**Kick-off: entry-level robot vacuum and mop**

A consumer brand wants us to build its first robot vacuum and mop under contract. Its buyers live in flats with low beds and sofas, and they won't pay for a premium robot. Plan for 100,000 a year at a factory cost of €55, without the dock.

**Size**
- Passes under furniture with 85 mm clear.
- Within 370 mm in length and width; soft sweeping edges may stand out further.
- 3.5 kg at most.

**Cleaning**
- Hard floors and short carpet, at 0.25 m/s or more.
- 1,800 Pa of suction, 350 ml of dust, 120 ml of water.
- Along a wall it sweeps at least 10 mm beyond its own side.
- The owner empties and fills it without tools.

**Power**
- 33 W on average, for 1.1 hours a charge.
- It takes the brand's stock pack: 14.4 V, 2,600 mAh, 37 x 37 x 68 mm. Owners change it with a screwdriver.
- It charges within 8 hours from the brand's 19 V, 0.6 A supply, through a 5.5 x 2.1 plug or the existing dock. The dock has two sprung contacts, 70 mm apart and about 55 mm behind the robot's foremost point, and sends a 38 kHz infrared signal.

**In the home**
- Crosses 12 mm thresholds.
- Never drives off a stair.
- Registers a push of 6 N on its front.
- Lasts 500 hours among dust, hair and wet floors.
- Meets IEC 60335-2-2, with one switch that cuts every drive.

**The maker**
We mould and assemble small appliances. Our largest press closes with 650 tonnes, and we have no paint line, so colour must come from the material.

The designer's answer:

**1. Loads set by a 12 mm threshold**

I budget 2.9 kg, or 28.4 N. With the centre of mass 20 mm ahead of the drive axles and the caster touching down at 120 mm, the caster carries 28.4 × 20/120 = 4.7 N. The cleaning head and mop take a few newtons, which leaves about 10 N on each drive wheel.

A 65 mm wheel meets a 12 mm edge with a lever of √(32.5² − 20.5²) = 25 mm, so it needs 10 × 0.025 = 0.25 N m. On carpet I assume a drag of a fifth of the weight: 5.7/2 × 0.0325 = 0.09 N m a wheel.

**2. No mast on the roof**

A laser turret maps well but adds about 20 mm. Under the 85 mm limit that leaves 65 mm for the body, which is the wheel's own diameter. It also costs too much here. A gyroscope, wheel encoders and infrared sensors steer instead, and the body ends at 77 mm. It is round, with the wheels 230 mm apart on its cross axis, so it turns almost within its own outline.

**3. Dust in the middle, water under the tail**

A dust drawer in the tail would need a dirty duct about 80 mm long from the roller, where hair can lodge. I put the bin right behind and above the roller, so dirt rises through a 12.4 x 62 mm chimney straight into it. The bin lifts out under a hinged lid. The blower lies behind it in clean air, above the tank.

The battery lies in the nose, but that alone doesn't hold the nose down when the wheels climb. A steel bar of 20 x 15 x 110 mm (about 250 g) adds 0.25 × 9.81 × 0.114 = 0.28 N m of the 0.57 N m that holds the nose down. Two wheels climbing ask for 0.50 N m.

**4. A gearbox that is also the suspension arm**

Each wheel has a brushed 12 V motor and 60:1 spur gearing (12:48, 12:48, 12:45). Two stages would need 93 teeth each. At module 0.8 that is a 74 mm gear, larger than the wheel. Three stages in line make a 55.8 mm arm that swings about the motor's axis.

- Torque: 0.12 N m rated and 0.35 peak, against 0.09 and 0.25 needed.
- Speed: 530°/s on a 65 mm wheel is 0.30 m/s.
- Bearings: the wheel overhangs two sintered bushes. The outer one carries 10 × 23.2/13.7 = 17 N, or 0.7 MPa on 5 x 5 mm.
- Spring: 22.7 N on a 19.5 mm lever gives 22.7 × 19.5/55 = 8 N at the wheel. That is less than its load, so the arm rests on its upper stop on a flat floor.

The belly clears the floor by 10 mm, so a 12 mm strip lifts the body. The wheels, which can drop by 25 mm, then follow the floor and keep driving.

**5. A head that follows the floor**

A fixed roller would lose the floor or jam on carpet. The whole head floats, 2 mm down and 3 mm up, and lies on its roller and a rubber scraper. Runners lift it over thresholds. A 385 motor drives the roller through 6.9:1 at about 1,170 rpm. A folded rubber bellows joins the moving chimney to the bin.

Two side brushes reach 79 mm from axes at y = ±104, which is 183 mm from the centreline and 17 mm beyond the body. Each has its own small motor and 37:1 gearing, because a shared drive would have to cross the battery bay.

**6. Suction takes most of the 33 W**

The bought brushless blower is rated at 2,000 Pa and 20 W. That leaves 13 W for the rest. Roller, wheels and brushes deliver about 8 W at their shafts, and the electronics take 2 W. The motors and gears would have to be 8/11 = 73% efficient, which small brushed drives don't reach. Foam gaskets, squeezed by a third, seal the air way.

**7. Feeling furniture and stairs**

The bumper slides back 4 mm on two springs. A peg at its nose guides it, and wide slots let its ends swing, so a touch on a flank reaches that side's switch. Without a paint line, the white bumper, dark infrared window and black band are three mouldings.

Four downward sensors look 26 mm ahead of the wheels and the trailing caster. The robot should stop in 18 mm, and the other 8 mm allow 27 ms for sensing at 0.30 m/s.

**8. Water without a pump**

A pump meters better but adds a motor, hoses and cost. Two felt wicks feed the cloth. The tank has 0.5 mm of vertical float on its rails, so little more than its own weight presses the cloth, and the wheels keep their load.

An upright front wall, 3 mm above the floor, would catch a narrow strip. The tank's front is therefore a ramp of 30°, which falls from just above the belly's height to the cloth over 14 mm. It costs 18 ml of water. One strip of hook tape holds the cloth's front edge behind the ramp, and the wicks stand behind that tape.

**9. Leads**

The main board lies over the battery, with its plugs round the edge. Bumper and lift switches have 2.0 mm plugs; brush and roller motors have 2.5 mm ones, so no switch's plug fits a motor's socket. The tail's leads lie in a trough on the right wheel hood, clear of the bin well. The rocker interrupts the drives' common feed, after the point where pack and charger join, so it stops every drive on either.

**How it is made**

- Chassis, deck, wheel hoods, gear cases: PC-ABS, injection moulded, with drafted ribs and bosses. The chassis's outline covers about 810 cm², openings included; at 0.6 t/cm² it needs 490 tonnes at most, so it can be one piece.
- Shells, lid, bumper, ducts, bin, tank: ABS, moulded in colour. Slides draw the grille, the hinge arms and the bin's outlet.
- Gears: acetal and nylon, moulded; motor pinions are hobbed brass.
- Tyres and brush hubs: TPU, moulded over wheels and bristles.
- Roller core, blades, scraper: extruded and cut to length.
- Foam gaskets, felt, cloth: die-cut.
- Wheel axles and caster stem: cold-headed. Nose weight: sawn, drilled and plated.
- Bought: motors, blower, filter, pack, switches, bushes, pins and screws. The bezel's plating is done outside.

**Order of assembly**

1. Build arms, brush drives, head, caster, bin and tank on side benches.
2. Fit charging plates, battery socket, caster, floor sensors, switches and head to the chassis.
3. Add brush drives, wheel arms, hoods, springs and nose weight.
4. Mount blower, ducts and main board; plug in the leads.
5. Plug in the button's lead, screw down the finished deck with bin and lid, then the rear shell. Plug in the obstacle sensors from outside.
6. Add bumper springs, bumper and band.
7. Add battery, door, roller, guard, brushes and tank.

Bin, tank, roller and caster come out without tools, brushes with one screw each. A wheel arm comes out only with the deck off, because its hood is screwed down from above; I accept that.

**Check against the brief**

- Height: met, 77 mm. Length and width: met, 337 x 332 mm without bristles.
- Mass: met by estimate, 2.9 kg.
- Speed: met, 0.30 m/s at rated load, whose 0.12 N m covers the 0.09 assumed on carpet; pick-up there is to be tested. Suction: met by the blower's rating, 2,000 Pa, but without reserve once it is slowed to 1,800 for the 33 W; the sealed air way is to be tested.
- Dust: 350 ml not shown. There are about 400 ml beside and ahead of the filter, but the top two fifths lie above the inlet flap, which leaves 240 below; their filling is to be tested, and if it fails the inlet must open higher. Water: met, 134 cm² × 11.8 mm = 158 ml, less 18 for the ramp and 9 for fittings, about 130 ml.
- Sweep beside the body: met, 17 mm.
- 33 W: missed at rated loads. The blower must be slowed: at 1,800 Pa it takes about 20 × 0.9^1.5 = 17 W, which leaves the motors 14 W for their 8, to be measured. Run time: 14.4 × 2.6/33 = 1.13 h, met only if the 33 W holds, with a new pack and no reserve.
- Pack: met, behind a door with two screws. Charging: 2.6/0.47 = 5.5 h plus the final taper, met with the rocker on or off, since pack and charger join ahead of it. Plug, dock contacts and infrared receivers: met, with 5.5 x 2.1, plates 70 mm apart and 56 mm behind the nose, and 38 kHz.
- Threshold: to be tested, dry and with a full tank, for grip above all, and for narrow strips that could catch the brush hubs once the caster has passed; if they do, the hubs need a skid ahead of them. Friction alone won't climb a square 12 mm edge: that asks for 25/20.5 = 1.2, and I count on 0.5. The tread's 1.5 mm lugs must hook the edge, or be made deeper. With a strip under the tank's ramp, the springs keep 15 N on the wheels; of the other 14.7 N the caster carries 8.0 and the strip 6.7. At a friction of 0.3 the ramp then asks for a push of 6.7 × (0.57 + 0.3)/(1 − 0.3 × 0.57) = 7.0 N, and tyres with a friction of 0.5 give 15 × 0.5 = 7.5 N. That is close, though the thrust also presses the trailing arms down. The tank stays in: its two latches hold 2 × 6.4 N/mm × 1.2 mm = 15 N. A full tank also lightens the nose: 0.13 × 9.81 × 0.11 = 0.14 N m leaves 0.43 of the 0.57, and climbing asks for 0.50. The nose may then lift a little, until the tail rests on the tank and the cloth makes up the missing 0.07 N m with 0.07/0.10 = 0.7 N.
- Stairs: to be tested. Nothing looks down behind the wheels, so it may reverse only over floor it has just crossed. After reversing, the caster points forward until it swings round, and the front sensors then look only 6 mm ahead of it. So the controller holds it to a creep of 0.10 m/s whenever it sets off forward, over the distance that the caster needs to swing round, which trials must give: it then stops in 18/9 + 100 × 0.027 = 4.7 mm.
- 6 N push: met at the nose, where the two springs reach 2 × 0.18 × 11 = 4 N; flanks to be tested.
- 500 hours and IEC 60335-2-2: to be tested. One switch for all drives: met, also with the charger connected, whose output could still feed them if the rocker lay in the battery's return. The rocker parts the controller from a stored pack too; the charger's own small drain on it is to be measured.
- Emptying and filling without tools: met, though the bin has no quick door and its whole cover comes off.
- Press and paint limits: met, 490 of 650 tonnes and no painted part.
- Cost: not costed; parts, moulding and assembly must be priced against the €55 before release. Steering without a laser, brushed drive motors, wicks and arm parts shared by left and right serve it.
- Weak spot: the open lid's hinge yields at an estimated 24 N if forced past its stop. A hand easily pushes that hard, so its arms and pins must be thickened, or the pins made to snap out unharmed.

design.py (build123d, millimetres) builds the pieces and their assembly, and ends with product, the parts list, where each made piece names the folder of its shop programs. Its other words: bodies: what moves as one, the first standing still; joins: how the copies of a body hold; joints: a tree, each at 0 in the pose drawn; stops: copies that meet at the end of a range; couples: gears, screws, belts and cables; followers: pushed along until they touch; rolls: how it runs on the floor; springs: their two ends; cables: drawn only; order: each copy with the way it comes from, and how far; show: about six seconds of the product at work; along: threaded on before the wire is fixed; bends: pressed aside as the other moves; limbs: a latch, tab or flap that bends as part of its piece; yearly: how many are made in a year; spec: the ratings, loads, sizes and flows of such a product; drives: what moves each axis. Part 1 of 5:

FILE: design.py
"""Slim round robot vacuum and mop. x forward, y left, z up; the origin lies on the floor between the wheels."""
import math
from functools import cache

from build123d import *


# ---------------------------------------------------------------- moulding and fasteners
WALL = 2.7  # chassis, deck and shells
THIN = 1.8  # small mouldings
LEAN = math.tan(math.radians(0.6))  # draft of hidden walls, ribs and bosses
SLOPE = math.tan(math.radians(1))  # draft of deep boxes
SIDES = (1, -1)  # left, right
SCREW, SCREW_PILOT, SCREW_CLEAR = 2.9, 2.3, 3.2  # tapping screw ST2.9
SMALL, SMALL_PILOT, SMALL_CLEAR = 2.2, 1.75, 2.4  # tapping screw ST2.2
SWITCH_SCREW, SWITCH_PILOT = 1.7, 1.35  # tapping screw of the microswitches
BOSS, SMALL_BOSS, SEAT_LAND = 6.2, 5.2, 3
SKIN_BOSS, SKIN_RIB, SKIN_CORE = 5.8, 1.5, 22  # behind a show face: posts stand off the wall on thin ribs, and are cored up to the rim
BUSH_GRIP = 0.08  # each bush also lies between its shoulder and a gear
PIN, PIN_SEAT, PIN_RUN = 2, 2.04, 2.15  # gear pin ISO 2338, the blind seats that hold both its ends, and its running fit
KNURL = 0.08  # what a knurl stands over its pin once it is driven

# ---------------------------------------------------------------- bought switches
MICRO_HX = -5.4  # lever's hinge along x
MICRO_HY = 5.3  # lever's hinge above the mounting holes
MICRO_REACH = 22  # lever's length from its hinge
MICRO_LIFT = 12.5  # lever's slope at rest
MICRO_WIDE = 3.2  # lever width
MICRO_ROLLER = 0  # roller diameter, 0 for a plain lever
MICRO_RISE = 0  # roller's axis above the lever
MICRO_L = 12.8  # case length
MICRO_H = 6.5  # case height
MICRO_T = 5.8  # case thickness
MICRO_BELOW = 1.5  # mounting holes above the case's foot
MICRO_PITCH = 6.5  # between the mounting holes
MICRO_HOLE = 2  # mounting hole
MICRO_PX = -1.5  # plunger from the middle, along x
MICRO_PD = 1.6  # plunger diameter
MICRO_TX = [-5.08, 0, 5.08]  # terminals along x
MICRO_TERM_W = 1.2  # terminal width
MICRO_TERM_L = 3.5  # terminal length
MICRO_TERM_T = 0.5  # terminal thickness
MICRO_EYE = 0  # hole in the terminal, 0 for none
ROCKER_L = 21  # rim length, in front of the panel
ROCKER_W = 15  # rim width
ROCKER_RIM = 2  # rim thickness
ROCKER_CUT_L = 19.2  # cut-out length
ROCKER_CUT_W = 13  # cut-out width
ROCKER_PANEL_MIN = 0.8  # thinnest panel
ROCKER_PANEL_MAX = 2.5  # thickest panel
ROCKER_DEPTH = 12.5  # body depth behind the panel's front, without the tabs
ROCKER_TILT = 10  # tilt of the rocker to either side
ROCKER_TAB_W = 4.8  # width of the push-on tabs
ROCKER_TAB_L = 7.5  # length of the tabs
ROCKER_TABS = [[0, 0], [7, 0]]  # tabs' places, x and y
TACT_W = 6  # body, both ways
TACT_H = 4.3  # height of the button's top over the board
TACT_HB = 3.5  # height of the body over the board
TACT_BUTTON = 3.5  # button diameter
TACT_RIM = 4.3  # height of the button's round part; below H if a square head for a cap stands on it
TACT_SQ = 0.0  # side of the square head, 0 if none
TACT_PX = 8  # terminals apart along x, middle of hole or pad
TACT_PY = 4.5  # terminals apart along y
TACT_LEG = 0.7  # terminal width
TACT_PIN = 0  # terminal length below the board's top, 0 for surface mount
TACT_SPAN = 9  # width over the terminals

# ---------------------------------------------------------------- skin
TOP = 76
PANEL_R, PANEL_T = 150, 2.5
PANEL_UNDER = TOP - PANEL_T
SEAM_X, SEAM_GAP = -71, 0.6
LIP_R, LIP_TOP = 152.2, 74.2  # inner edge of the dished rim
SHELL_R, SHELL_FLARE, SHELL_FOOT, SHELL_END = 162, 0.027, 20, -3
BUMPER_X, BUMPER_R, BUMPER_FLARE, BUMPER_TOP, BUMPER_END = 5, 162.5, 0.04, 77, 4
BUMPER_TRAVEL, BUMPER_YAW = 4, 0.62  # it slides back and swings about its nose
WINDOW_LOW, WINDOW_HIGH, WINDOW_END, WINDOW_PLAY = 36, 60.5, 14, 0.08
BAND_FOOT, BAND_STEP, BAND_TOP, BAND_PROUD, BAND_AHEAD = 13.5, 18.5, 29.5, 1.2, 2  # the band stands proudest in front
BAND_NOSE, BAND_BEVEL = 15.2, 5.8  # the bevel under the band rides over a threshold
BAND_PLAY = 0.7  # the band's flange runs so far under the chassis's brim, which keeps the bumper from lifting
GRILLE_FROM, GRILLE_TO, GRILLE_LOW, GRILLE_PITCH, GRILLE_SLOT = -166, -148, 35, 5.8, 2.6
GRILLE_ROWS, GRILLE_COLUMNS, GRILLE_BAR = 5, 3, 1.4
POCKET_ANGLE, POCKET_W, POCKET_TOP, POCKET_R = -119.4, 40, 40, 156
ROCKER_U, JACK_U, POCKET_Z = -7.5, 12, 30.4  # rocker and jack in the pocket
BUTTON_X, BEZEL_L, BEZEL_W, BEZEL_CORNER, BEZEL_RIM = 90, 36, 19, 5.5, 2.3

# ---------------------------------------------------------------- deck
DECK_TOP = 73.1
DECK_UNDER = DECK_TOP - WALL
DECK_R, RING_R, LEDGE_R, LEDGE_TOP = 151.3, 152.3, 157.8, 70.6
APRON_LAP, APRON_PLAY = 1.5, 1.3  # in front the ledge reaches under the bumper's rim, and closes the gap that it travels in
TOWER_Z, TOWER_D, TOWER_BORE, POST_CORE = 50, 8.2, 5.9, 20  # where posts from above meet screw towers from below
DECK_POSTS = [(x, s * y) for x, y in ((133, 43), (77, 119), (-48, 133), (-100, 88)) for s in SIDES]
SHELL_COLUMN_R, SHELL_COLUMN_ANGLES = 155.2, (103, 136, 180, -136, -103)
BUMPER_COLUMN_R, BUMPER_COLUMN_ANGLES = 155.7, (60, 20, -20, -60)
MULLION_ANGLES = (72, 48, -48, -72)
PANEL_SCREWS, PANEL_SEAT = [(-97, 103), (-140.5, 0), (-97, -103)], 65.5
HINGE_X, HINGE_Z, HINGE_Y, HINGE_ARM, HINGE_PIN, LID_ANGLE = SEAM_X + SEAM_GAP / 2 - 8.4, 69, 85, 27, 5, 95
HINGE_TAIL, HINGE_STOP, HINGE_SLOT = 26, 2.6, (-10, 16.4)  # the open lid's tails stop under a rib, so far below the axis
MAGNET_AT, MAGNET_D, MAGNET_T, MAGNET_SEAT = (130, 0), 6, 2, 6.1
BUTTON_BOARD_Z, BUTTON_BOARD_L, BUTTON_BOARD_W, BUTTON_SCREW_X, SMALL_BOARD_T = 65.4, 56, 22, 24, 1.2
BUTTON_BOARD_TOP = BUTTON_BOARD_Z + SMALL_BOARD_T
BUTTON_PADS = [(-25.5 + 2 * k, 8) for k in range(4)]  # holes for its lead
TACT_TRAVEL = 0.25

# ---------------------------------------------------------------- chassis
BELLY, RAMP_R, BRIM_R, BRIM = 10, 132, 142, 16
FLOOR = BELLY + WALL
RIM_FOOT, RECESS_X, RECESS_MIDDLE_X, RECESS_Y = 13, -56, -74, 86  # the tank's recess under the tail
TAIL_FLOOR = SHELL_FOOT + WALL
PEG_AT, PEG_D, PEG_PLAY = (34, 149), 5, 1.4  # the bumper's stops, which let its ends swing sideways
NOSE_PEG_X, NOSE_PEG_D = 159, 4  # its only guide: a touch on a flank draws that side back onto its switch
BUMP_SPRING_Y, BUMP_SPRING_Z, BUMP_SPRING_D, BUMP_SPRING_BACK, BUMP_SPRING_SEAT, SPIGOT_L = 63, 25, 7, 125, 148, 13
BUMP_SPRING_WIRE, BUMP_SPRING_COILS, BUMP_SPRING_FREE = 0.45, 9, 30
BUMP_SWITCH = (122, 76, 21)
LEVER_HINGE, LEVER_TRAVEL = (MICRO_HX, MICRO_HY), 10.5
STRIKER_ARM, STRIKER_PRESSED = 18.5, 6.3  # the rib meets the lever so far from its hinge, and presses it to this height
STRIKER_X, STRIKER_Y = BUMP_SWITCH[0] + STRIKER_PRESSED + BUMPER_TRAVEL, BUMP_SWITCH[1] + MICRO_HX + STRIKER_ARM
CASTER_X, CASTER_TRAIL, CASTER_D, CASTER_W, CASTER_CUP, CASTER_CEILING, CASTER_BOSS_TOP, STEM_D = 130, 10, 18, 12, 19, 30, 44, 4
SOCKET_D, SOCKET_FLANGE, SOCKET_BEAD, SOCKET_HEAD = 7.2, 2, 0.4, 2.5  # the caster's bearing snaps into a slit boss, and pulls out with it
PLATE_AT, PLATE_L, PLATE_W, PLATE_T, PLATE_TAB, PLATE_FOLD = (117.5, 35), 16, 14, 0.5, 4, 3.8
PLATE_BODY, PLATE_CORNER = 13, 1.5
PACK_X, PACK_Y, PACK_W, PACK_L, PACK_Z = 82, -8, 37, 68, 14  # four 18650 cells, two by two
DOOR_L, DOOR_W, DOOR_T, DOOR_SCREW = 47, 114, 2, (86, 50.5)
COUPLER_AT, COUPLER_L, COUPLER_W, COUPLER_Z, COUPLER_H, NICHE_ROOF = (PACK_X, 35), 14.9, 6, 24, 16, 34  # the pack is plugged in while its bay is still empty
WEIGHT_X, WEIGHT_W, WEIGHT_L, WEIGHT_H, WEIGHT_Z, WEIGHT_SCREW_Y = 114, 20, 110, 15, 33.2, 48  # brings the centre of mass 20 ahead of the axles, so that it doesn't rear at a threshold
CLIFF_Z, CLIFFS = 24, [(146, 30, -90), (146, -30, 90), (26, 138, 0), (26, -138, 0)]  # x, y, turn: 26 ahead of the caster and of the wheels, and it stops in 18
BAFFLE_T = 1  # black wall between emitter and receiver
EYE_R, EYE_Z, EYE_ANGLES = 140, 55, (82, 40, 0, -40, -82)  # obstacle sensors, about the bumper's centre
PAIR_L, PAIR_W, PAIR_H, PAIR_PITCH, PAIR_BACK = 9, 5.6, 4.8, 4.6, 2  # holder of an infrared pair; an eye's foot lies so far behind its board's middle
SENSOR_SCREW, SENSOR_BOARD = 10.5, (-14, 7, 11)  # screw from the sensor; the board's two ends and its width

# ---------------------------------------------------------------- wheel drives
WHEEL_D, WHEEL_W, TRACK, RIM_D, TREAD_LUGS = 65, 18, 230, 57, 24
WHEEL_STAGES = [(0.5, 12, 48), (0.6, 12, 48), (0.8, 12, 45)]  # module, pinion, wheel: 60 to 1
SHIFT, BACKLASH = 0.3, 0.06  # of each gear
ARM_STEPS = [m * (a + b) / 2 for m, a, b in WHEEL_STAGES]
ARM = sum(ARM_STEPS)
PIVOT_X = 55
PIVOT_Z = WHEEL_D / 2 + math.sqrt(ARM**2 - PIVOT_X**2)
ARM_TILT = math.degrees(math.acos(PIVOT_X / ARM))
ARM_Y, ARM_SPLIT, ARM_W, ARM_WALL, ARM_NOSE_R, ARM_END_R, ARM_SWING = 85.5, 13, 19.5, 2, 15, 21.8, 28
EAR_D, EAR_T, NOSE_EAR_T, NOSE_EAR_R, NOSE_EAR_ANGLE, END_EAR_R, END_EAR_ANGLE = 5.4, 3.2, 4.5, 19.5, 100, 24.3, 45
TRUNNION_D, TRUNNION_END = 10.3, 42.5
AXLE_D, AXLE_TIP_D, AXLE_FROM, AXLE_SHOULDER, AXLE_TO = 5, 4, 3.9, 25, 35
AXLE_BUSH, SHAFT_BUSH = (5, 9, 5), (6, 10, 6)  # sintered bushes: bore, outside, length
WELL_REAR, WELL_STEP, WELL_FRONT, WELL_IN, WELL_NOSE, WELL_OUT = -36, 45.5, 72, 85, 105.5, 126
HOOD_ROOF, HOOD_SCREWS = 67.5, [((-43.5, 105), (-37, 105)), ((40, 133.6), (40, 127)), ((71, 77.4), (71, 84))]  # screw, and where its rib meets the well
SPRING_Y, SPRING_D, SPRING_BAR_X, SPRING_BAR_D = 94, 8, -26, 4
SPRING_WIRE, SPRING_COILS, SPRING_FREE = 1, 38, 52  # free length inside the hooks; stretched to 85.8 it gives 8 N at the wheel, which carries 10
MOTOR_SHAFT, ROLLER_MOTOR_SHAFT = 2, 2.3
PINION_W, PINION_BORES = 5, {MOTOR_SHAFT: 2.02, ROLLER_MOTOR_SHAFT: 2.36}  # reamed, between the plain shaft and its knurl

# ---------------------------------------------------------------- side brushes
BRUSH_X, BRUSH_Y, BRUSH_R, TUFTS, BRUSH_TURN = 96, 104, 79, 3, {1: 70, -1: 10.6}
BRUSH_ARM_Z, BRUSH_ARM_R, HUB_R, TUFT_D, TUFT_ROOT = 6.8, 20, 8.6, 3.2, 10
BRUSH_RAKE = 10  # the arms point down, and the floor bends the tips up by 7
BRUSH_STAGE, BRUSH_STAGES = (0.5, 12, 40), 3  # 37 to 1
BRUSH_STEP = BRUSH_STAGE[0] * (BRUSH_STAGE[1] + BRUSH_STAGE[2]) / 2
BRUSH_CASE_Z, BRUSH_CASE_R, BRUSH_CASE_H, BRUSH_EARS = 18.7, 13.2, 12.7, [(19.5, 16.5), (19.5, -16.5), (55.5, 0)]
SQUARE = 4.2  # drive square of the brushes and the roller

# ---------------------------------------------------------------- roller
ROLLER_X, ROLLER_Z, ROLLER_R, ROLLER_ROWS = 25, 18, 18.4, 6  # its tips bend 0.4 on the floor
HEAD_DROP, HEAD_LIFT, HEAD_PLAY = 2, 3, 0.4  # the head floats: it lies on the floor by its roller and scraper
HEAD_FOOT, HEAD_FLANGE_Z, HEAD_FLANGE_U = BELLY - HEAD_LIFT - 0.3, FLOOR + HEAD_DROP, 24
GUIDE_YS, GUIDE_U, GUIDE_T, GUIDE_TOP, HEAD_PAD_YS = (-38, 36), 25.6, 2.2, 30, (-60, 8)
TUNNEL_R, TUNNEL_WALL, TUNNEL_FROM, TUNNEL_TO = 19.5, 2, -73.7, 68.8
CORE_AF, CORE_BORE, CORE_FROM, CORE_TO, CORE_END_T, PLUG_FLANGE, ROLLER_PIN, ROLLER_PEG = 20, 8, -68.5, 61.5, 2, 26, 3, 5.2
ROLLER_STAGES = [(0.6, 14, 54), (0.6, 20, 36)]  # 6.9 to 1
ROLLER_MOTOR_UP, ROLLER_CASE_SPLIT, ROLLER_CASE_W, ROLLER_FOOT_X, ROLLER_FOOT_Y = 36.5, 11, 13, 19, 2.8
CHIMNEY, CHIMNEY_WALL, CHIMNEY_TOP = (5.6, 18, -46, 16), 3, 41
GUARD_T, GUARD_HALF, MOUTH_HALF, LATCH_YS, LATCH_W, LATCH_U, LATCH_Z = 2.4, 25.5, 17, (-56, 48), 8, 22.7, 20.5
RUNNER_T, RUNNER_Z, RUNNER_HEEL, RUNNER_NOSE, GUARD_TAB_YS = 2.4, 2.4, 44.5, 63, (-34, 26)  # the runners close the mouth's ends and lift the head over a threshold

# ---------------------------------------------------------------- bin, air way and tank
BIN_REAR, BIN_FRONT, BIN_NOSE, BIN_Y, BIN_NOSE_Y, BIN_TOP, BIN_SHELF, BIN_PLAY, BIN_WALL = -68.5, -3.5, 24, 76, 22, 66.7, 47, 0.6, 2.3
OUTLET_W, OUTLET_H, OUTLET_Z, FILTER_W, FILTER_T, FOAM_T, FILTER_GAP = 64, 9, 59, 72, 8, 3, 3
CATCH_X, CATCH_W, CATCH_Z, CATCH_T, CATCH_NOTCH, BARB_W, BARB = -36, 14, 53, 1.5, 1.8, 7.4, 0.8
CATCH_TAB_Z, SCOOP_W, SCOOP_DEEP, SCOOP_TOP = 42, 22, 9, 49.5  # a fingertip goes up the scoop, behind the tab
COVER_GASKET_T, COVER_RIBS, BEAD_W, BEAD_H = 1.5, (-40, -10), 0.9, 0.6  # only a narrow bead presses into the gasket
BIN_RIM, BIN_GUIDES = BIN_TOP - COVER_GASKET_T * 2 / 3 - BEAD_H, [(BIN_NOSE, -50), (BIN_FRONT, 55)]  # every foam gasket is squeezed by a third
HANDLE_X, HANDLE_Z, HANDLE_R, HANDLE_W, HANDLE_T = -36, BIN_TOP + THIN + 2.05, 30, 8, 3.6
GASKET_T = 3
FAN_X, FAN_R, FAN_FOOT, FAN_TOP, FAN_INLET, FAN_EAR_R, FAN_EAR_Z, FAN_EAR_ANGLES = -115, 32, 25, 49, 28, 38, 33, (40, 125, -50)
NOZZLE, NOZZLE_FOOT = (-146, -122, -40), 31
DUCT_X, DUCT_L, DUCT_SCREW = -70.5, 64, (-79, 41)
EXHAUST_TOP, EXHAUST_Y, EXHAUST_SCREWS = 65, -34, [(-123, -62), (-146, -52)]
TANK_FOOT, TANK_SPLIT, TANK_TOP, TANK_R, TANK_Y, TANK_WALL = 3, 16.8, 18.5, 149, 118, 2
TANK_SAG = 0.5  # the tank floats between its rails and the chassis: only its weight and the two tongues press the cloth, and the wheels keep their load
TANK_RAMP = [(RECESS_MIDDLE_X, BELLY + TANK_SAG + 0.5), (-88, TANK_FOOT)]  # top and foot, as (x, z): a threshold slides along it from the belly to the cloth
DIRECTOR_H, DIRECTOR_W, DIRECTOR_LEAN = 0.4, 0.7, 0.75  # energy director of the ultrasonic weld, drawn as moulded: it melts into the tank's rim
GRIP_X, GRIP_W, GRIP_FOOT = -161, 40, 11
RAIL_X, RAIL_W, DETENT_AT, TONGUE_ROOT, TONGUE_W = (-84, -62), 3.5, (-82, 60), -108, 10
DETENT_DEEP, DETENT_TIP, LATCH_LIFT = 1.2, 1.6, 3.1  # flanks of 45 degrees
FILLER_AT, FILLER_D, WICK_AT, WICK_D, CLOTH_T = (-114, 0), 14, (-108, 45), 8, 3
PLUG_TAB, PLUG_TETHER, TETHER_D = 21, 22, 4  # from the filler's centre
TAPES, TAPE_T = [(-128, 0)], 1
TAPE, EDGE_TAPE, EDGE_TAPE_X = (36, 20), (12, 208), -95.5  # both lie flush in the tank's sole; the long one holds the leading edge

# ---------------------------------------------------------------- main board
BOARD_Z, BOARD_T = 56, 1.6
BOARD_HALF = [(126, 30), (104, 75), (70, 75), (70, 42), (46, 42)]
BOARD_OUTLINE = BOARD_HALF + [(x, -y) for x, y in reversed(BOARD_HALF)]
BOARD_SCREWS = [(x, s * y) for x, y in ((53, 25), (76, 52), (113, 23)) for s in SIDES]
DOCK_EYE = (122, 16)
SOUND_HOLES = [(112, -57 - 3.6 * k) for k in range(3)]  # in the belly, for the buzzer
PLUG_H = {"PH": 8, "XH": 9.8}  # mated
SOCKETS = {  # JST PH (2.0 mm) and XH (2.5 mm): family, ways, x, y, turn
    **{f"{side} {name}": (family, ways, x, s * y, s * turn) for s, side in zip(SIDES, ("left", "right")) for name, family, ways, x, y, turn in (
        ("wheel", "PH", 6, 74.5, 65, 90), ("lift switch", "PH", 2, 81.4, 71, 0), ("brush", "XH", 2, 89.2, 70.5, 0),  # no switch's plug fits a motor's socket
        ("side cliff", "PH", 3, 98, 71, 0), ("side eye", "PH", 3, 105.3, 62, 116), ("corner eye", "PH", 3, 109.4, 53.6, 116),
        ("bump switch", "PH", 2, 113.1, 46.1, 116), ("front cliff", "PH", 3, 116.8, 38.5, 116))},
    "front eye": ("PH", 3, 121.5, 6, 90), "plates": ("PH", 2, 121.5, -6, 90),
    "button": ("PH", 5, 50.5, -1, 90), "jack": ("PH", 2, 50.5, -13, 90),  # the button's first way is empty, so its plug and the blower's can't be swapped
    "blower": ("PH", 4, 50.5, -35, 90), "battery": ("XH", 5, 50.5, 13.6, 90), "roller": ("XH", 2, 50.5, 35.5, 90), "rocker": ("XH", 4, 62, -37, 0),
}


# ================================================================ features that the pieces share
def polar(r, angle, x=0, y=0):
    return x + r * math.cos(math.radians(angle)), y + r * math.sin(math.radians(angle))


def bearing_to(a, b):
    return math.degrees(math.atan2(b[1] - a[1], b[0] - a[0]))


def rounded(points, r):
    """A polygon as the centres and radii of its corner arcs, anticlockwise; inside corners have a negative radius. A point (x, y, r) keeps its own."""
    radii = {Vector(*p[:2]): p[2] for p in points if len(p) > 2}
    points = [Vector(*p[:2]) for p in points]
    if sum(a.cross(b).Z for a, b in zip(points, points[1:] + points[:1])) < 0:
        points.reverse()
    corners = []
    for before, here, after in zip(points[-1:] + points[:-1], points, points[1:] + points[:1]):
        a, b = (before - here).normalized(), (after - here).normalized()
        centre = here + (a + b) * (radii.get(here, r) / abs(a.cross(b).Z))
        corners.append((centre.X, centre.Y, math.copysign(radii.get(here, r), b.cross(a).Z)))
    return corners


def oblong(length, width, r, x=0, y=0):
    return [(x + u * (length / 2 - r), y + v * (width / 2 - r), r) for u, v in ((1, 1), (-1, 1), (-1, -1), (1, -1))]


def outline(corners, grow=0, z=0):
    """The line that a belt takes round the corner arcs, grown outward."""
    arcs = [(x, y, r + grow) for x, y, r in corners]
    pairs = list(zip(arcs, arcs[1:] + arcs[:1]))
    normals = [math.degrees(math.atan2(b[1] - a[1], b[0] - a[0]) - math.acos((a[2] - b[2]) / math.dist(a[:2], b[:2]))) for a, b in pairs]
    on = lambda arc, angle: (*polar(arc[2], angle, *arc[:2]), z)
    edges = []
    for (a, b), come, go in zip(pairs, normals[-1:] + normals[:-1], normals):
        sweep = (go - come) % 360 - 360 * (a[2] < 0)
        edges += [Edge.make_three_point_arc(on(a, come), on(a, come + sweep / 2), on(a, go)), Edge.make_line(on(a, go), on(b, go))]
    return Wire(edges)


def pad(corners, z0, z1, grow=0, lean=LEAN):
    """A drafted pad: true to its outline at z0, narrowing by lean toward z1."""
    if not lean:
        return Solid.extrude(Face(outline(corners, grow, z0)), (0, 0, z1 - z0))
    return Solid.make_loft([outline(corners, grow, z0), outline(corners, grow - lean * abs(z1 - z0), z1)], ruled=True)


def block(x0, x1, y0, y1, z0, z1, lean=0):
    """A box, true to its sizes at z0, narrowing by lean toward z1."""
    (x0, x1), (y0, y1), d = sorted((x0, x1)), sorted((y0, y1)), lean * abs(z1 - z0)
    if not lean:
        return Solid.make_box(x1 - x0, y1 - y0, abs(z1 - z0), Plane((x0, y0, min(z0, z1))))
    low, high = [(x0, y0, z0), (x1, y0, z0), (x1, y1, z0), (x0, y1, z0)], [(x0 + d, y0 + d, z1), (x1 - d, y0 + d, z1), (x1 - d, y1 - d, z1), (x0 + d, y1 - d, z1)]
    faces = [Face(Wire.make_polygon(p)) for p in (low, high, *([low[k - 1], low[k], high[k], high[k - 1]] for k in range(4)))]
    return Solid(Shell(faces)).fix()


def rib(a, b, thick, z0, z1):
    """A drafted rib from a to b, thick at its root z0."""
    return Location((*a, 0), math.degrees(math.atan2(b[1] - a[1], b[0] - a[0]))) * block(0, math.dist(a, b), -thick / 2, thick / 2, z0, z1, LEAN)


def cone(at, d, z0, z1, lean=LEAN):
    """A drafted boss or bore, d across at z0, narrowing by lean toward z1."""
    plane, high = Plane((*at, z0), x_dir=(1, 0, 0), z_dir=(0, 0, z1 - z0)), abs(z1 - z0)
    return Solid.make_cone(d / 2, d / 2 - lean * high, high, plane) if lean else Solid.make_cylinder(d / 2, high, plane)


def rod(at, d, z0, z1):
    return cone(at, d, z0, z1, 0)


def bore(at, d, z0, z1, lead=0.3):
    """A straight hole from its mouth at z0 to z1, with a lead-in chamfer."""
    return ring([(0, z0), (d / 2 + lead, z0), (d / 2, z0 + math.copysign(lead, z1 - z0)), (d / 2, z1), (0, z1)], at=at)


def seat(at, d, z0, z1):
    """A press seat: a long taper from its mouth at z0 leads into a straight land that grips."""
    way = math.copysign(1, z1 - z0)
    return ring([(0, z0), (d / 2 + 0.4, z0), (d / 2 + 0.1, z0 + 0.3 * way), (d / 2, z1 - SEAT_LAND * way), (d / 2, z1), (0, z1)], at=at)


def pilot(at, d, z0, z1, lead=0.3):
    """The drafted hole of a tapping screw, from its mouth at z0."""
    return ring([(0, z0), (d / 2 + lead, z0), (d / 2, z0 + math.copysign(lead, z1 - z0)), (d / 2 - 0.9 * LEAN * abs(z1 - z0), z1), (0, z1)], at=at)


def bar(a, b, d):
    way = Vector(b) - Vector(a)
    return Solid.make_cylinder(d / 2, way.length, Plane(a, z_dir=way))


def section(points):
    """A face in the XY plane through points (u, v), or (u, v, corner radius)."""
    face = Face(Wire.make_polygon([(u, v, 0) for u, v, *_ in points]))
    for u, v, r in (p for p in points if len(p) > 2):
        face = face.fillet_2d(r, [face.vertices().sort_by_distance((u, v, 0))[0]])
    return face


def ring(profile, start=0, end=360, at=(0, 0)):
    """A profile of (radius, z) points revolved about an upright axis."""
    return Location((*at, 0), start) * Solid.revolve(Plane.XZ * section(profile), end - start, Axis.Z)


def across(face, y0, y1):
    """A face drawn as (x, z), extruded along y."""
    return Solid.extrude(Plane.XZ.offset(-y0) * face, (0, y1 - y0, 0))


def teeth(module, count, shift, z0, z1):
    """Involute spur teeth, 20 degrees, with one tooth on +x."""
    pitch, angle = module * count / 2, math.radians(20)
    base, tip, root = pitch * math.cos(angle), pitch + module * (1 + shift), pitch - module * (1.25 - shift)
    involute = lambda a: math.tan(a) - a
    thick = module * (math.pi / 2 + 2 * shift * math.tan(angle)) - BACKLASH
    half = lambda r: math.degrees(thick / (2 * pitch) + involute(angle) - involute(math.acos(min(base / r, 1))))
    foot = base if base - root > 0.2 * module else root
    flank = (foot, foot + 0.4 * (tip - foot), tip)
    edges, step = [], 360 / count
    for k in range(count):
        on = lambda r, off: (*polar(r, k * step + off), z0)
        edges += [Edge.make_line(on(root, -half(foot)), on(foot, -half(foot)))] if foot > root else []
        edges += [Edge.make_three_point_arc(*(on(r, -half(r)) for r in flank)), Edge.make_line(on(tip, -half(tip)), on(tip, half(tip)))]
        edges += [Edge.make_three_point_arc(*(on(r, half(r)) for r in reversed(flank)))]
        edges += [Edge.make_line(on(foot, half(foot)), on(root, half(foot)))] if foot > root else []
        edges += [Edge.make_line(on(root, half(foot)), on(root, step - half(foot)))]
    return Solid.extrude(Face(Wire(edges)), (0, 0, z1 - z0))


def dish(inner, outer, z0, z1):
    """The ring-shaped recess that leaves a gear its web."""
    return ring([(inner, z0), (outer, z0), (outer - 0.3, z1), (inner + 0.3, z1)])


def tower_bore(at, foot):
    return [cone(at, TOWER_BORE, TOWER_Z - WALL, foot, -LEAN), rod(at, SCREW_CLEAR, TOWER_Z - WALL, TOWER_Z)]


def shell_r(z):
    return SHELL_R + (TOP - z) * SHELL_FLARE


def bumper_r(z):
    return BUMPER_R + (TOP - z) * BUMPER_FLARE


def rim_profile(radius, foot, top):
    """Side wall and dished rim; a bead under the rim rests on the deck's ledge."""
    return [(radius(foot), foot), (radius(top), top, 1.6), (LIP_R + 0.1, LIP_TOP, 0.6), (LIP_R, LEDGE_TOP), (LIP_R + 2, LEDGE_TOP), (LIP_R + 2.1, LIP_TOP - 1.9),
            (radius(top) - WALL + 0.1, top - 2.9, 0.8), (radius(foot) - WALL, foot)]


def rim_middle(radius, foot, top):
    """Ribs end in the middle of the wall and of the rim."""
    return [(LIP_R + 0.3, foot), (radius(foot) - WALL / 2, foot), (radius(top) - WALL / 2, top - 1.6), (LIP_R + 0.3, LIP_TOP - 0.9)]


BUMPER_AT = (BUMPER_X, 0)
SHELL_COLUMNS = [polar(SHELL_COLUMN_R, a) for a in SHELL_COLUMN_ANGLES]
BUMPER_COLUMNS = [polar(BUMPER_COLUMN_R, a, BUMPER_X) for a in BUMPER_COLUMN_ANGLES]
SEAT_RIBS = [(BUMP_SPRING_SEAT, s * BUMP_SPRING_Y + d) for s in SIDES for d in (-2.2, 2.2)]
STRIKERS = [(STRIKER_X, s * STRIKER_Y) for s in SIDES]
POCKET = Plane((*polar(POCKET_R, POCKET_ANGLE), POCKET_Z), x_dir=(*polar(1, POCKET_ANGLE + 90), 0), z_dir=(*polar(1, POCKET_ANGLE), 0)).location
EYE_FRAMES = [Location((*BUMPER_AT, 0), a) for a in EYE_ANGLES]
EYE_SEAT = EYE_Z - PAIR_W / 2
EYE_PLACES = [f * Plane((EYE_R, 0, EYE_SEAT), x_dir=(0, 1, 0), z_dir=(0, 0, -1)).location for f in EYE_FRAMES]  # plugs downward: they are reached from outside, once the deck is on
CLIFF_PLACES = [Location((x, y, CLIFF_Z), turn) for x, y, turn in CLIFFS]
BIN_PLAN = rounded([(BIN_REAR, -BIN_Y), (BIN_NOSE, -BIN_Y), (BIN_NOSE, BIN_NOSE_Y), (BIN_FRONT, BIN_NOSE_Y), (BIN_FRONT, BIN_Y), (BIN_REAR, BIN_Y)], 6)
BEZEL = oblong(BEZEL_L, BEZEL_W, BEZEL_CORNER)


def sensor_screw(place):
    p = (place * Pos(-SENSOR_SCREW, 0)).position
    return p.X, p.Y


# ================================================================ skin
def grille_slots():
    """Five rows of exhaust slots, which open straight to the rear."""
    gap = math.degrees(GRILLE_BAR / SHELL_R)
    step, slots = (GRILLE_TO - GRILLE_FROM + gap) / GRILLE_COLUMNS, []
    for k in range(GRILLE_COLUMNS):
        near, far = (polar(SHELL_R, GRILLE_FROM + a)[1] for a in (k * step, (k + 1) * step - gap))
        outside, inside = (-math.sqrt(r**2 - y**2) for r, y in ((shell_r(GRILLE_LOW) + 0.3, near), (SHELL_R - WALL - 0.3, far)))
        slots += [Plane.YZ * block(near, far, z, z + GRILLE_SLOT, outside, inside, LEAN) for z in (GRILLE_LOW + n * GRILLE_PITCH for n in range(GRILLE_ROWS))]
    return slots


def switch_pocket():
    """A notch with bevelled sides."""
    edge = POCKET_W / 2 + 0.2
    plan = [(150, -edge), (160.2, -edge), (165, -edge - 4), (165, edge + 4), (160.2, edge), (150, edge)]
    return Location((0, 0, 0), POCKET_ANGLE) * Solid.make_loft([Wire.make_polygon([(u, v + math.copysign(more, v), z) for u, v in plan]) for z, more in ((SHELL_FOOT - 1, 0.4), (POCKET_TOP, 0))], ruled=True)


@cache
def make_rear_shell():
    with BuildPart() as posts:
        add([cone(p, SKIN_BOSS, TOWER_Z, TOP, -LEAN) for p in SHELL_COLUMNS])
        add([rib(p, polar(SHELL_R, a), SKIN_RIB, TOP, TOWER_Z + 1) for p, a in zip(SHELL_COLUMNS, SHELL_COLUMN_ANGLES)])
        add(ring(rim_middle(shell_r, TOWER_Z, TOP)), mode=Mode.INTERSECT)
    with BuildPart() as shell:
        add(ring(rim_profile(shell_r, SHELL_FOOT, TOP), 90, 270))
        add(block(-200, SHELL_END, -200, 200, SHELL_FOOT, TOP + 1, LEAN), mode=Mode.INTERSECT)
        add(posts.part)
        add([pilot(p, SCREW_PILOT, TOWER_Z, TOWER_Z + SKIN_CORE) for p in SHELL_COLUMNS], mode=Mode.SUBTRACT)
        add(grille_slots(), mode=Mode.SUBTRACT)
        add(switch_pocket(), mode=Mode.SUBTRACT)
    return shell.part


def window_band(inner, outer, play=0):
    """The window's room in the bumper; its ledges open outward, for the slide."""
    edge = lambda z, way, depth: (bumper_r(z) + depth, z + way * (0.06 * depth - play))
    profile = [edge(WINDOW_LOW, -1, inner), edge(WINDOW_LOW, -1, outer), edge(WINDOW_HIGH, 1, outer), edge(WINDOW_HIGH, 1, inner)]
    return ring(profile, -90, 90, BUMPER_AT) & block(WINDOW_END + play, 200, -200, 200, WINDOW_LOW - 1, WINDOW_HIGH + 1, LEAN)


@cache
def make_bumper():
    with BuildPart() as ribs:  # posts for the band, spring seats, strikers, and mullions behind the window
        add([cone(p, SKIN_BOSS, TOWER_Z, TOP, -LEAN) for p in BUMPER_COLUMNS])
        add([rib(p, polar(BUMPER_R, a, BUMPER_X), SKIN_RIB, TOP, TOWER_Z + 1) for p, a in zip(BUMPER_COLUMNS, BUMPER_COLUMN_ANGLES)])
        add([block(x, 175, y - 0.7, y + 0.7, BRIM + WALL, TOP, -LEAN * 0.9) for x, y in SEAT_RIBS + STRIKERS])
        add([rib(polar(BUMPER_R - 4, a, BUMPER_X), polar(170, a, BUMPER_X), SKIN_RIB + 0.4, TOP, BAND_TOP + 1) for a in MULLION_ANGLES])
        foot, *above = rim_middle(bumper_r, BAND_TOP, BUMPER_TOP)
        inner = bumper_r(BAND_TOP) - WALL
        add(ring([(foot[0], BRIM), (inner - 0.5, BRIM), (inner - 0.2, BAND_TOP), *above], at=BUMPER_AT), mode=Mode.INTERSECT)
    with BuildPart() as bumper:
        add(ring(rim_profile(bumper_r, BAND_STEP, BUMPER_TOP), -92, 92, BUMPER_AT))
        add(block(BUMPER_END, 200, -200, 200, BAND_STEP, BUMPER_TOP + 1, LEAN), mode=Mode.INTERSECT)
        add(block(WINDOW_END, 200, -200, 200, BAND_TOP, BAND_FOOT, -SLOPE), mode=Mode.SUBTRACT)  # the band's place
        add(ribs.part)
        add(window_band(-WALL - 0.05, 1), mode=Mode.SUBTRACT)
        add([pilot(p, SCREW_PILOT, TOWER_Z, TOWER_Z + SKIN_CORE) for p in BUMPER_COLUMNS], mode=Mode.SUBTRACT)
    return bumper.part


@cache
def make_window():
    with BuildPart() as window:
        add(window_band(-WALL, -0.2, WINDOW_PLAY))
    return window.part


@cache
def make_bumper_band():
    flange, top, nose = BRIM - BAND_PLAY, BAND_TOP - 0.1, bumper_r(BAND_NOSE) + BAND_PROUD
    with BuildPart() as band:
        add(ring([(0, BAND_FOOT), (nose - BAND_BEVEL, BAND_FOOT), (nose, BAND_NOSE), (bumper_r(top) + BAND_PROUD, top), (0, top)], -100, 100, (BUMPER_X + BAND_AHEAD, 0)))
        add([cone((BUMPER_X + 1, 0), 2 * (bumper_r(top) - 1.6), top, flange, SLOPE), rod(BUMPER_AT, 2 * 149, BAND_FOOT, flange)], mode=Mode.SUBTRACT)
        add(block(BUMPER_END, 200, -200, 200, BAND_FOOT, BAND_TOP, LEAN), mode=Mode.INTERSECT)
        add(block(0, WINDOW_END + 0.1, -200, 200, BAND_STEP - 0.1, BAND_TOP, -LEAN), mode=Mode.SUBTRACT)  # step under the white end tabs
        add([cone(p, TOWER_D, TOWER_Z, BAND_FOOT + 1, -LEAN) for p in BUMPER_COLUMNS])
        add([rib(p, polar(bumper_r(top) + 0.5, a, BUMPER_X), 3.6, BAND_FOOT + 1, top - 1) for p, a in zip(BUMPER_COLUMNS, BUMPER_COLUMN_ANGLES)])
        add([rod(p, d, flange, BRIM + WALL - 0.2) for p, d in [((PEG_AT[0], s * PEG_AT[1]), PEG_D) for s in SIDES] + [((NOSE_PEG_X, 0), NOSE_PEG_D)]])  # pegs
        add(rib((NOSE_PEG_X, 0), (BUMPER_X + bumper_r(top) + 0.5, 0), NOSE_PEG_D - 0.6, flange, BRIM + 1))  # feeds the wall from the gate, and runs clear in the nose peg's slot
        add([p * pad(LENS, BAND_FOOT - CLIFF_Z, flange - CLIFF_Z, BUMPER_TRAVEL, 0) for p in CLIFF_PLACES[:2]], mode=Mode.SUBTRACT)  # the front cliff sensors look past it
        add([hole for p in BUMPER_COLUMNS for hole in tower_bore(p, BAND_FOOT)], mode=Mode.SUBTRACT)
    return band.part


def panel_disc():
    return ring([(0, PANEL_UNDER), (PANEL_R, PANEL_UNDER), (PANEL_R - 0.05, TOP, 0.5), (0, TOP)])


def gooseneck(grow=0):
    """The hinge arm swings round the rear panel's edge; its tail is drawn as it lies with the lid open."""
    on = lambda r, a: (*polar(r, a, HINGE_X, HINGE_Z), 0)
    arc = lambda r, a, b: Edge.make_three_point_arc(on(r, a), on(r, (a + b) / 2), on(r, b))
    hub, inner, outer, face = 3 + grow, 11.3 - grow, 15.7 + grow, grow - HINGE_STOP
    heel, knee = math.degrees(math.asin(face / outer)) - LID_ANGLE, 5 * grow - 12 - LID_ANGLE
    tail = [on(math.hypot(u, v), math.degrees(math.atan2(v, u)) - LID_ANGLE) for u, v in ((HINGE_TAIL + grow, face), (HINGE_TAIL + grow, -5.6 - grow), (15, -6.8 - grow))]
    back = [on(outer, heel), *tail, on(hub, -200)]
    return Wire([arc(outer, 22, heel), *(Edge.make_line(a, b) for a, b in zip(back, back[1:])), arc(hub, -200, -395), Edge.make_line(on(hub, -35), on(inner, knee)),
                 arc(inner, knee, 29), Edge.make_line(on(inner, 29), on(outer, 22))])


@cache
def make_lid():
    edge = SEAM_X + SEAM_GAP / 2
    with BuildPart() as lid:
        add(panel_disc())
        add(across(section([(-200, TOP + 1), (edge, TOP + 1), (edge, TOP - 0.4), (edge + 1.3, PANEL_UNDER), (edge + 1.3, 60), (-200, 60)]), -200, 200), mode=Mode.SUBTRACT)
        add(Pos(BUTTON_X, 0) * pad(BEZEL, PANEL_UNDER, TOP, 0.4, 0), mode=Mode.SUBTRACT)
        for s in SIDES:  # hinges
            arm = Solid.make_loft([Plane.XZ.offset(-s * (HINGE_Y + y)) * gooseneck(-1.2 * LEAN * y) for y in (0, HINGE_ARM)], ruled=True)
            add(arm & block(-100, 0, s * HINGE_Y, s * 120, TOP, 40, LEAN))
            add(bar((HINGE_X, s * (HINGE_Y + 1), HINGE_Z), (HINGE_X, s * (HINGE_Y + HINGE_ARM + 5.5), HINGE_Z), HINGE_PIN))
        add([rod((x, s * y), 6, PANEL_UNDER, DECK_TOP) for x, y in ((110, 85), (0, 135)) for s in SIDES])  # pads that rest on the deck
        add(rod(MAGNET_AT, MAGNET_D + 2.8, PANEL_UNDER, DECK_UNDER + 0.3))
        add(bore(MAGNET_AT, MAGNET_SEAT, DECK_UNDER + 0.3, DECK_UNDER + 0.3 + MAGNET_T), mode=Mode.SUBTRACT)
    return lid.part


@cache
def make_rear_panel():
    with BuildPart() as panel:
        add(panel_disc())
        add(block(SEAM_X - SEAM_GAP / 2, 200, -200, 200, 60, 80), mode=Mode.SUBTRACT)
        add([cone(p, BOSS - 0.4, PANEL_SEAT, PANEL_UNDER, -LEAN) for p in PANEL_SCREWS])
        add([pilot(p, SCREW_PILOT, PANEL_SEAT, PANEL_UNDER + 0.4) for p in PANEL_SCREWS], mode=Mode.SUBTRACT)
        add([block(HINGE_X - 1, HINGE_X + 1, s * (HINGE_Y + HINGE_ARM + 1), s * (HINGE_Y + HINGE_ARM + 5.4), PANEL_UNDER, HINGE_Z + HINGE_PIN / 2 + 0.15) for s in SIDES])  # keep the lid's pins down
    return panel.part


BUTTON_FLANGE_TOP, BUTTON_PLAY = 72, 0.3  # the button rests on its switch, and is never held down by the bezel


@cache
def make_bezel():
    with BuildPart() as bezel:
        add(pad(BEZEL, DECK_UNDER, TOP + 0.5))
        chamfer(bezel.faces().sort_by(Axis.Z)[-1].edges(), 0.7)
        add(pad(BEZEL, DECK_UNDER, DECK_UNDER - 1.4, 1.3))  # flange under the deck
        add(pad(BEZEL, DECK_UNDER - 1.4, BUTTON_BOARD_TOP, 0.3))
        add(pad(BEZEL, BUTTON_FLANGE_TOP + BUTTON_PLAY, BUTTON_BOARD_TOP, -1.2, -LEAN), mode=Mode.SUBTRACT)
        add(pad(BEZEL, TOP + 0.5, BUTTON_FLANGE_TOP, -BEZEL_RIM, -LEAN), mode=Mode.SUBTRACT)
    return bezel.part


@cache
def make_button():
    foot, face = BUTTON_FLANGE_TOP - 1.2, TOP + 0.3
    with BuildPart() as button:
        add(pad(BEZEL, BUTTON_FLANGE_TOP, face, -BEZEL_RIM - 0.2))
        fillet(button.faces().sort_by(Axis.Z)[-1].edges(), 0.5)
        add(pad(BEZEL, foot, BUTTON_FLANGE_TOP, -1.45, 0))
        add(pad(BEZEL, foot, face - 1.5, -BEZEL_RIM - 1.6), mode=Mode.SUBTRACT)
        add(cone((0, 0), 2.6, face - 1.5, BUTTON_BOARD_TOP + TACT_H))  # presses the switch
    return button.part


COLLAR_FOOT, HINGE_PIN_END = 44, HINGE_Y + HINGE_ARM + 6


def duct_notch():
    """For the inlet duct's mouth."""
    return block(BIN_REAR - 4, BIN_REAR + 1, -47, 47, DECK_UNDER, COLLAR_FOOT - 1, -LEAN)


def hinge_saddle(s):
    saddle = Face(outline([(HINGE_X, HINGE_Z, HINGE_PIN / 2 + 0.1), (HINGE_X, TOP + 4, HINGE_PIN / 2 + 0.3)]))
    return across(saddle, s * HINGE_Y, s * HINGE_PIN_END) & block(-100, 0, s * HINGE_Y, s * HINGE_PIN_END, TOP, 60, LEAN)

@cache
def make_deck():
    under, inner = LEDGE_TOP - WALL, DECK_R - WALL
    with BuildPart() as ledge:  # shell and bumper rest on it
        add(ring([(inner - 2, under), (LIP_R + APRON_LAP, under), (LIP_R + APRON_LAP, LEDGE_TOP), (inner - 2, LEDGE_TOP)], -80, 80, BUMPER_AT))
        behind = BUMPER_TRAVEL + APRON_PLAY  # notches for the bumper's posts and ribs
        add([block(x - SKIN_BOSS / 2 - behind, 170, y - 4.5, y + 4.5, under, LEDGE_TOP) for x, y in BUMPER_COLUMNS], mode=Mode.SUBTRACT)
        add([block(x - behind, 170, y - 3.5, y + 3.5, under, LEDGE_TOP) for x, y in SEAT_RIBS + STRIKERS], mode=Mode.SUBTRACT)
        add([ring([(inner + 1, under), (r, under), (r, LEDGE_TOP), (inner + 1, LEDGE_TOP)], *span) for r, span in ((RING_R, (0, 360)), (LEDGE_R, (75, 285)))])
        add(rod((0, 0), 2 * (inner + 1), under, LEDGE_TOP), mode=Mode.SUBTRACT)
        add([Location((0, 0, 0), a) * block(LIP_R - 0.1, 165, -3.9, 3.9, 60, 75) for a in SHELL_COLUMN_ANGLES], mode=Mode.SUBTRACT)
    with BuildPart() as skirt:  # the grey wall behind bumper and shell, with openings for exhaust, switches, sensors and brush drives
        add(ring([(inner + 0.47, BRIM + WALL), (DECK_R - 0.47, BRIM + WALL), (DECK_R, under), (inner, under)]))
        add([block(-200, RECESS_X + WALL + 0.5, -200, 200, TAIL_FLOOR, 0, -LEAN), block(-170, -40, -92, EXHAUST_Y + 9, under, BRIM, -LEAN)], mode=Mode.SUBTRACT)
        add(Location((0, 0, 0), POCKET_ANGLE) * block(120, 160, -27, 27, POCKET_TOP + 5, BRIM, -LEAN), mode=Mode.SUBTRACT)
        add([f * block(130, 160, -half, half, EYE_Z + 5, BRIM, -LEAN) for f, half in zip(EYE_FRAMES, (11, 16, 34, 16, 11))], mode=Mode.SUBTRACT)
        add(block(80, 160, -120, 120, 37, BRIM, -LEAN), mode=Mode.SUBTRACT)
        add([Location((0, 0, 0), a) * block(140, 160, -half, half, TOWER_Z + 1, BRIM, -LEAN) for s in SIDES for a, half in ((s * 103, 3), (s * 136, 3), (s * 59, 7))], mode=Mode.SUBTRACT)  # the screw towers stand close
        add(block(-160, -140, -3, 3, TOWER_Z + 1, BRIM, -LEAN), mode=Mode.SUBTRACT)
    with BuildPart() as deck:
        add(ring([(0, DECK_UNDER), (inner, DECK_UNDER), (inner, under), (DECK_R, under), (DECK_R, DECK_TOP, 0.5), (0, DECK_TOP)]))
        add([ledge.part, skirt.part])
        add(pad(BIN_PLAN, BIN_TOP, DECK_UNDER + 1, BIN_PLAY + 2, -SLOPE) + pad(BIN_PLAN, BIN_TOP, COLLAR_FOOT, BIN_PLAY + 2, SLOPE))  # the bin's well
        add([cone(p, BOSS, TOWER_Z, DECK_UNDER, -LEAN) for p in DECK_POSTS])
        add([cone(sensor_screw(p), SMALL_BOSS, EYE_SEAT, DECK_UNDER, -LEAN) for p in EYE_PLACES])
        add([rib(p, polar(inner + 1, bearing_to((0, 0), p)), 2.4, DECK_UNDER, EYE_Z + 6) for p in map(sensor_screw, EYE_PLACES)])
        fence = EYE_R - SENSOR_BOARD[2] / 2 - 0.1
        add([f * block(fence - 1.4, fence, SENSOR_BOARD[0] + 2, SENSOR_BOARD[1] - 2, EYE_SEAT - SMALL_BOARD_T, DECK_UNDER, -LEAN) for f in EYE_FRAMES])  # aim the eyes
        add([cone((BUTTON_X + s * BUTTON_SCREW_X, 0), SMALL_BOSS, BUTTON_BOARD_TOP, DECK_UNDER, -LEAN) for s in SIDES])
        add([cone(p, 10.4, PANEL_SEAT - 2, DECK_UNDER, -LEAN) for p in PANEL_SCREWS] + [cone(MAGNET_AT, 13, DECK_UNDER - 4, DECK_UNDER, -LEAN)])
        add([block(HINGE_X - 5, HINGE_X + 5, s * (HINGE_Y + HINGE_ARM + 0.3), s * (HINGE_PIN_END + 2), DECK_UNDER, HINGE_Z - 5, LEAN) for s in SIDES])
        add([block(HINGE_X + HINGE_TAIL - 3.5, HINGE_X + HINGE_TAIL - 0.3, s * (HINGE_Y - 1), s * 139, DECK_UNDER, HINGE_Z - HINGE_STOP, LEAN) for s in SIDES])  # the lid's stop
        add([block(x - 0.8, x + 0.8, -half, half, DECK_UNDER, DECK_UNDER - 2.5) for x, half in ((-92, 118), (-112, 99.5), (-130, 74.5))])  # stiffening ribs
        add([pad(BIN_PLAN, BIN_TOP, DECK_TOP, BIN_PLAY, -SLOPE), pad(BIN_PLAN, BIN_TOP, COLLAR_FOOT, BIN_PLAY, SLOPE)], mode=Mode.SUBTRACT)
        for x, y in BIN_GUIDES:  # hold the bin back against the outlet's gasket; they lean as its wall does
            face = [(x + 0.05 - (BIN_RIM - COLLAR_FOOT) * SLOPE, COLLAR_FOOT), (x + 1.5, COLLAR_FOOT), (x + 1.5, BIN_TOP + 1), (x + 0.7, BIN_TOP + 1), (x + 0.05, BIN_RIM)]
            add(across(section(face), y - 1.2, y + 1.2))
        add(ring([(inner, DECK_TOP + 0.1), (DECK_R + 0.2, DECK_TOP + 0.1), (DECK_R + 0.2, DECK_TOP - 1.9)], -6, 6), mode=Mode.SUBTRACT)  # room for a fingernail under the lid's edge
        add([ring([(PANEL_R, LEDGE_TOP), (RING_R, LEDGE_TOP), (RING_R, TOP), (PANEL_R - 0.1, TOP)], *span) for span in ((60, 90), (270, 300))], mode=Mode.SUBTRACT)  # room for the bumper's ends to swing
        add([duct_notch(), block(ROLLER_X - 8, ROLLER_X + 18, 30, TUNNEL_TO + ROLLER_CASE_W + 1, DECK_UNDER, DECK_TOP - 1.3)], mode=Mode.SUBTRACT)  # and for the roller's motor to rise
        add(Pos(BUTTON_X, 0) * pad(BEZEL, DECK_UNDER, DECK_TOP, 0.15, 0), mode=Mode.SUBTRACT)
        add([pilot(p, SCREW_PILOT, TOWER_Z, TOWER_Z + POST_CORE) for p in DECK_POSTS], mode=Mode.SUBTRACT)
        add([pilot(sensor_screw(p), SMALL_PILOT, EYE_SEAT, DECK_UNDER - 3) for p in EYE_PLACES], mode=Mode.SUBTRACT)
        add([pilot((BUTTON_X + s * BUTTON_SCREW_X, 0), SMALL_PILOT, BUTTON_BOARD_TOP, DECK_TOP - 0.9) for s in SIDES], mode=Mode.SUBTRACT)
        add([hole for p in PANEL_SCREWS for hole in (cone(p, BOSS + 0.2, PANEL_SEAT, DECK_TOP, -LEAN), rod(p, SCREW_CLEAR, PANEL_SEAT - 2, PANEL_SEAT))], mode=Mode.SUBTRACT)
        add([rod(MAGNET_AT, MAGNET_D + 3.6, DECK_UNDER, DECK_TOP), bore(MAGNET_AT, MAGNET_SEAT, DECK_UNDER, DECK_UNDER - MAGNET_T)], mode=Mode.SUBTRACT)
        for s in SIDES:  # slot for the hinge arm, saddle for its pin
            add(block(HINGE_X + HINGE_SLOT[0], HINGE_X + HINGE_SLOT[1], s * (HINGE_Y - 0.3), s * (HINGE_Y + HINGE_ARM + 0.3), DECK_UNDER, DECK_TOP), mode=Mode.SUBTRACT)
            add(hinge_saddle(s), mode=Mode.SUBTRACT)
    return deck.part


def eye_hood_slot():
    """Takes the board's edge."""
    half = PAIR_L / 2 + 1.4
    return block(-half, half, 0.1 - PAIR_W / 2 - SMALL_BOARD_T, -PAIR_W / 2, 0, PAIR_BACK + SENSOR_BOARD[2] / 2)


@cache
def make_eye_hood():
    """Two narrowing black tubes, which end just clear of the pushed-in window: no ray that it mirrors finds the receiver. z looks outward, y up."""
    window, board_edge = bumper_r(EYE_Z) - WALL - EYE_R + PAIR_BACK, PAIR_BACK + SENSOR_BOARD[2] / 2
    mouth, wide, high, under = window - BUMPER_TRAVEL - 0.6, PAIR_L / 2, PAIR_W / 2, PAIR_W / 2 + SMALL_BOARD_T
    with BuildPart() as hood:
        add([block(-wide - 1.3, wide + 1.3, -high, high + 1.2, PAIR_H, 1.5, LEAN), block(-wide - 1.3, wide + 1.3, -under - 1.2, high + 1.2, PAIR_H, board_edge + 1.5, LEAN)])
        add(block(-wide - 0.5, wide + 0.5, 0.1 - high, high - 0.1, board_edge + 1.5, mouth, SLOPE))
        add([block(0.1 - wide, wide - 0.1, -high, high - 0.1, 0, PAIR_H), eye_hood_slot()], mode=Mode.SUBTRACT)  # it grips the holder and the board's edge
        add([cone((s * PAIR_PITCH / 2, 0), 3.2, PAIR_H, mouth, SLOPE) for s in SIDES], mode=Mode.SUBTRACT)
    return hood.part


@cache
def make_switch_carrier():
    low, high, half = TAIL_FLOOR - POCKET_Z, POCKET_TOP - 0.1 - POCKET_Z, POCKET_W / 2
    with BuildPart() as carrier:
        add(block(-half, half, low - 2, high, 0, 6, LEAN))
        add(Pos(0, 0, -POCKET_R) * bar((0, -20, 0), (0, 20, 0), 2 * (SHELL_R - 0.6)), mode=Mode.INTERSECT)
        add(block(-half + 1.5, half - 1.5, low - 3, high - 1.5, 0, 7, -LEAN), mode=Mode.SUBTRACT)
        add(block(-half - 1, half + 1, low - 4, low, 0, 7, -LEAN), mode=Mode.SUBTRACT)
        add(block(-half - 2.5, half + 2.5, low, high, -2, 0))  # its wings slide into the chassis
        add(Pos(ROCKER_U, 0) * block(-ROCKER_CUT_L / 2 - 0.1, ROCKER_CUT_L / 2 + 0.1, -ROCKER_CUT_W / 2, ROCKER_CUT_W / 2, -2, 0), mode=Mode.SUBTRACT)  # cut-out of a 21 x 15 rocker
        add(rod((JACK_U, 0), 8.2, -2, 0), mode=Mode.SUBTRACT)  # M8 panel socket
    return carrier.part


def raked(r, angle=0):
    """A point on the axis of an arm, and of its bundle before the floor bends it."""
    return (*polar(r, angle), BRUSH_ARM_Z - (r - HUB_R) * math.tan(math.radians(BRUSH_RAKE)))


TUFT_ANGLES = range(0, 360, 360 // TUFTS)


@cache
def make_brush_hub():
    low, z = 3.6, BRUSH_ARM_Z
    with BuildPart() as hub:
        add(ring([(0, low), (HUB_R - 0.6, low, 1), (HUB_R, z), (HUB_R - 0.3, z + 2.5), (4.8, z + 5), (4.7, z + 6.1), (0, z + 6.1)]))
        for root, tip in ((Vector(raked(6, a)), Vector(raked(BRUSH_ARM_R, a))) for a in TUFT_ANGLES):
            add(Solid.make_cone(2.7, 2.5, (tip - root).length, Plane(root, z_dir=tip - root)))
        add([bar(raked(TUFT_ROOT, a), raked(BRUSH_ARM_R + 1, a), TUFT_D) for a in TUFT_ANGLES], mode=Mode.SUBTRACT)
        half = SQUARE / 2 + 0.05
        add([block(-half, half, -half, half, z + 0.8, z + 7, -LEAN), rod((0, 0), SMALL_CLEAR, low, z + 1), rod((0, 0), 5.4, low, z - 1)], mode=Mode.SUBTRACT)
    return hub.part


@cache
def make_tuft():
    """As the floor bends it: its outer third lies flat."""
    free = BRUSH_ARM_R + 2
    with BuildPart() as tuft:
        for r, z, wide, high in ((free, raked(free)[2], TUFT_D + 0.4, TUFT_D + 0.4), (41, 1.9, 3.9, 2.7), (60, 1.02, 4.5, 2), (BRUSH_R, 0.8, 5.2, 1.6)):
            with BuildSketch(Plane.YZ.offset(r)), Locations((0, z)):
                Ellipse(wide / 2, high / 2)
        loft()
        add(bar(raked(TUFT_ROOT), raked(free + 0.6), TUFT_D))
    return tuft.part


def well_plan(s):
    return rounded([(x, s * y, *r) for x, y, *r in ((WELL_REAR, WELL_IN), (WELL_FRONT, WELL_IN, 0.6), (WELL_FRONT, WELL_NOSE, 1.5), (WELL_STEP, WELL_NOSE), (WELL_STEP, WELL_OUT), (WELL_REAR, WELL_OUT))], 4)


def trunnion_bay(s, z1, grow=0, lean=-LEAN):
    return block(WELL_STEP + WALL - grow * 0.8, PIVOT_X + 8 + grow, s * (WELL_NOSE + WALL - grow * 0.8), s * (WELL_OUT + grow), PIVOT_Z, z1, lean)


def saddles(s):
    """Half of each bearing lies in the chassis, half in the hood; the motor passes the inner wall."""
    return [bar((PIVOT_X, s * y0, PIVOT_Z), (PIVOT_X, s * y1, PIVOT_Z), d) for y0, y1, d in
            ((WELL_IN - 4, WELL_IN + 1, 25.4), (WELL_NOSE - 1, WELL_NOSE + 4, TRUNNION_D + 0.3), (WELL_OUT - 2, WELL_OUT + 4, TRUNNION_D - 0.1))]


def brush_frame(s):
    """A side brush drive: x runs from the brush to the motor."""
    return Location((BRUSH_X, s * BRUSH_Y, BRUSH_CASE_Z), -90 * s)


RECESS = rounded([(RECESS_X, 180), (-180, 180), (-180, -180), (RECESS_X, -180), (RECESS_X, -RECESS_Y), (RECESS_MIDDLE_X, -RECESS_Y), (RECESS_MIDDLE_X, RECESS_Y), (RECESS_X, RECESS_Y)], 4)
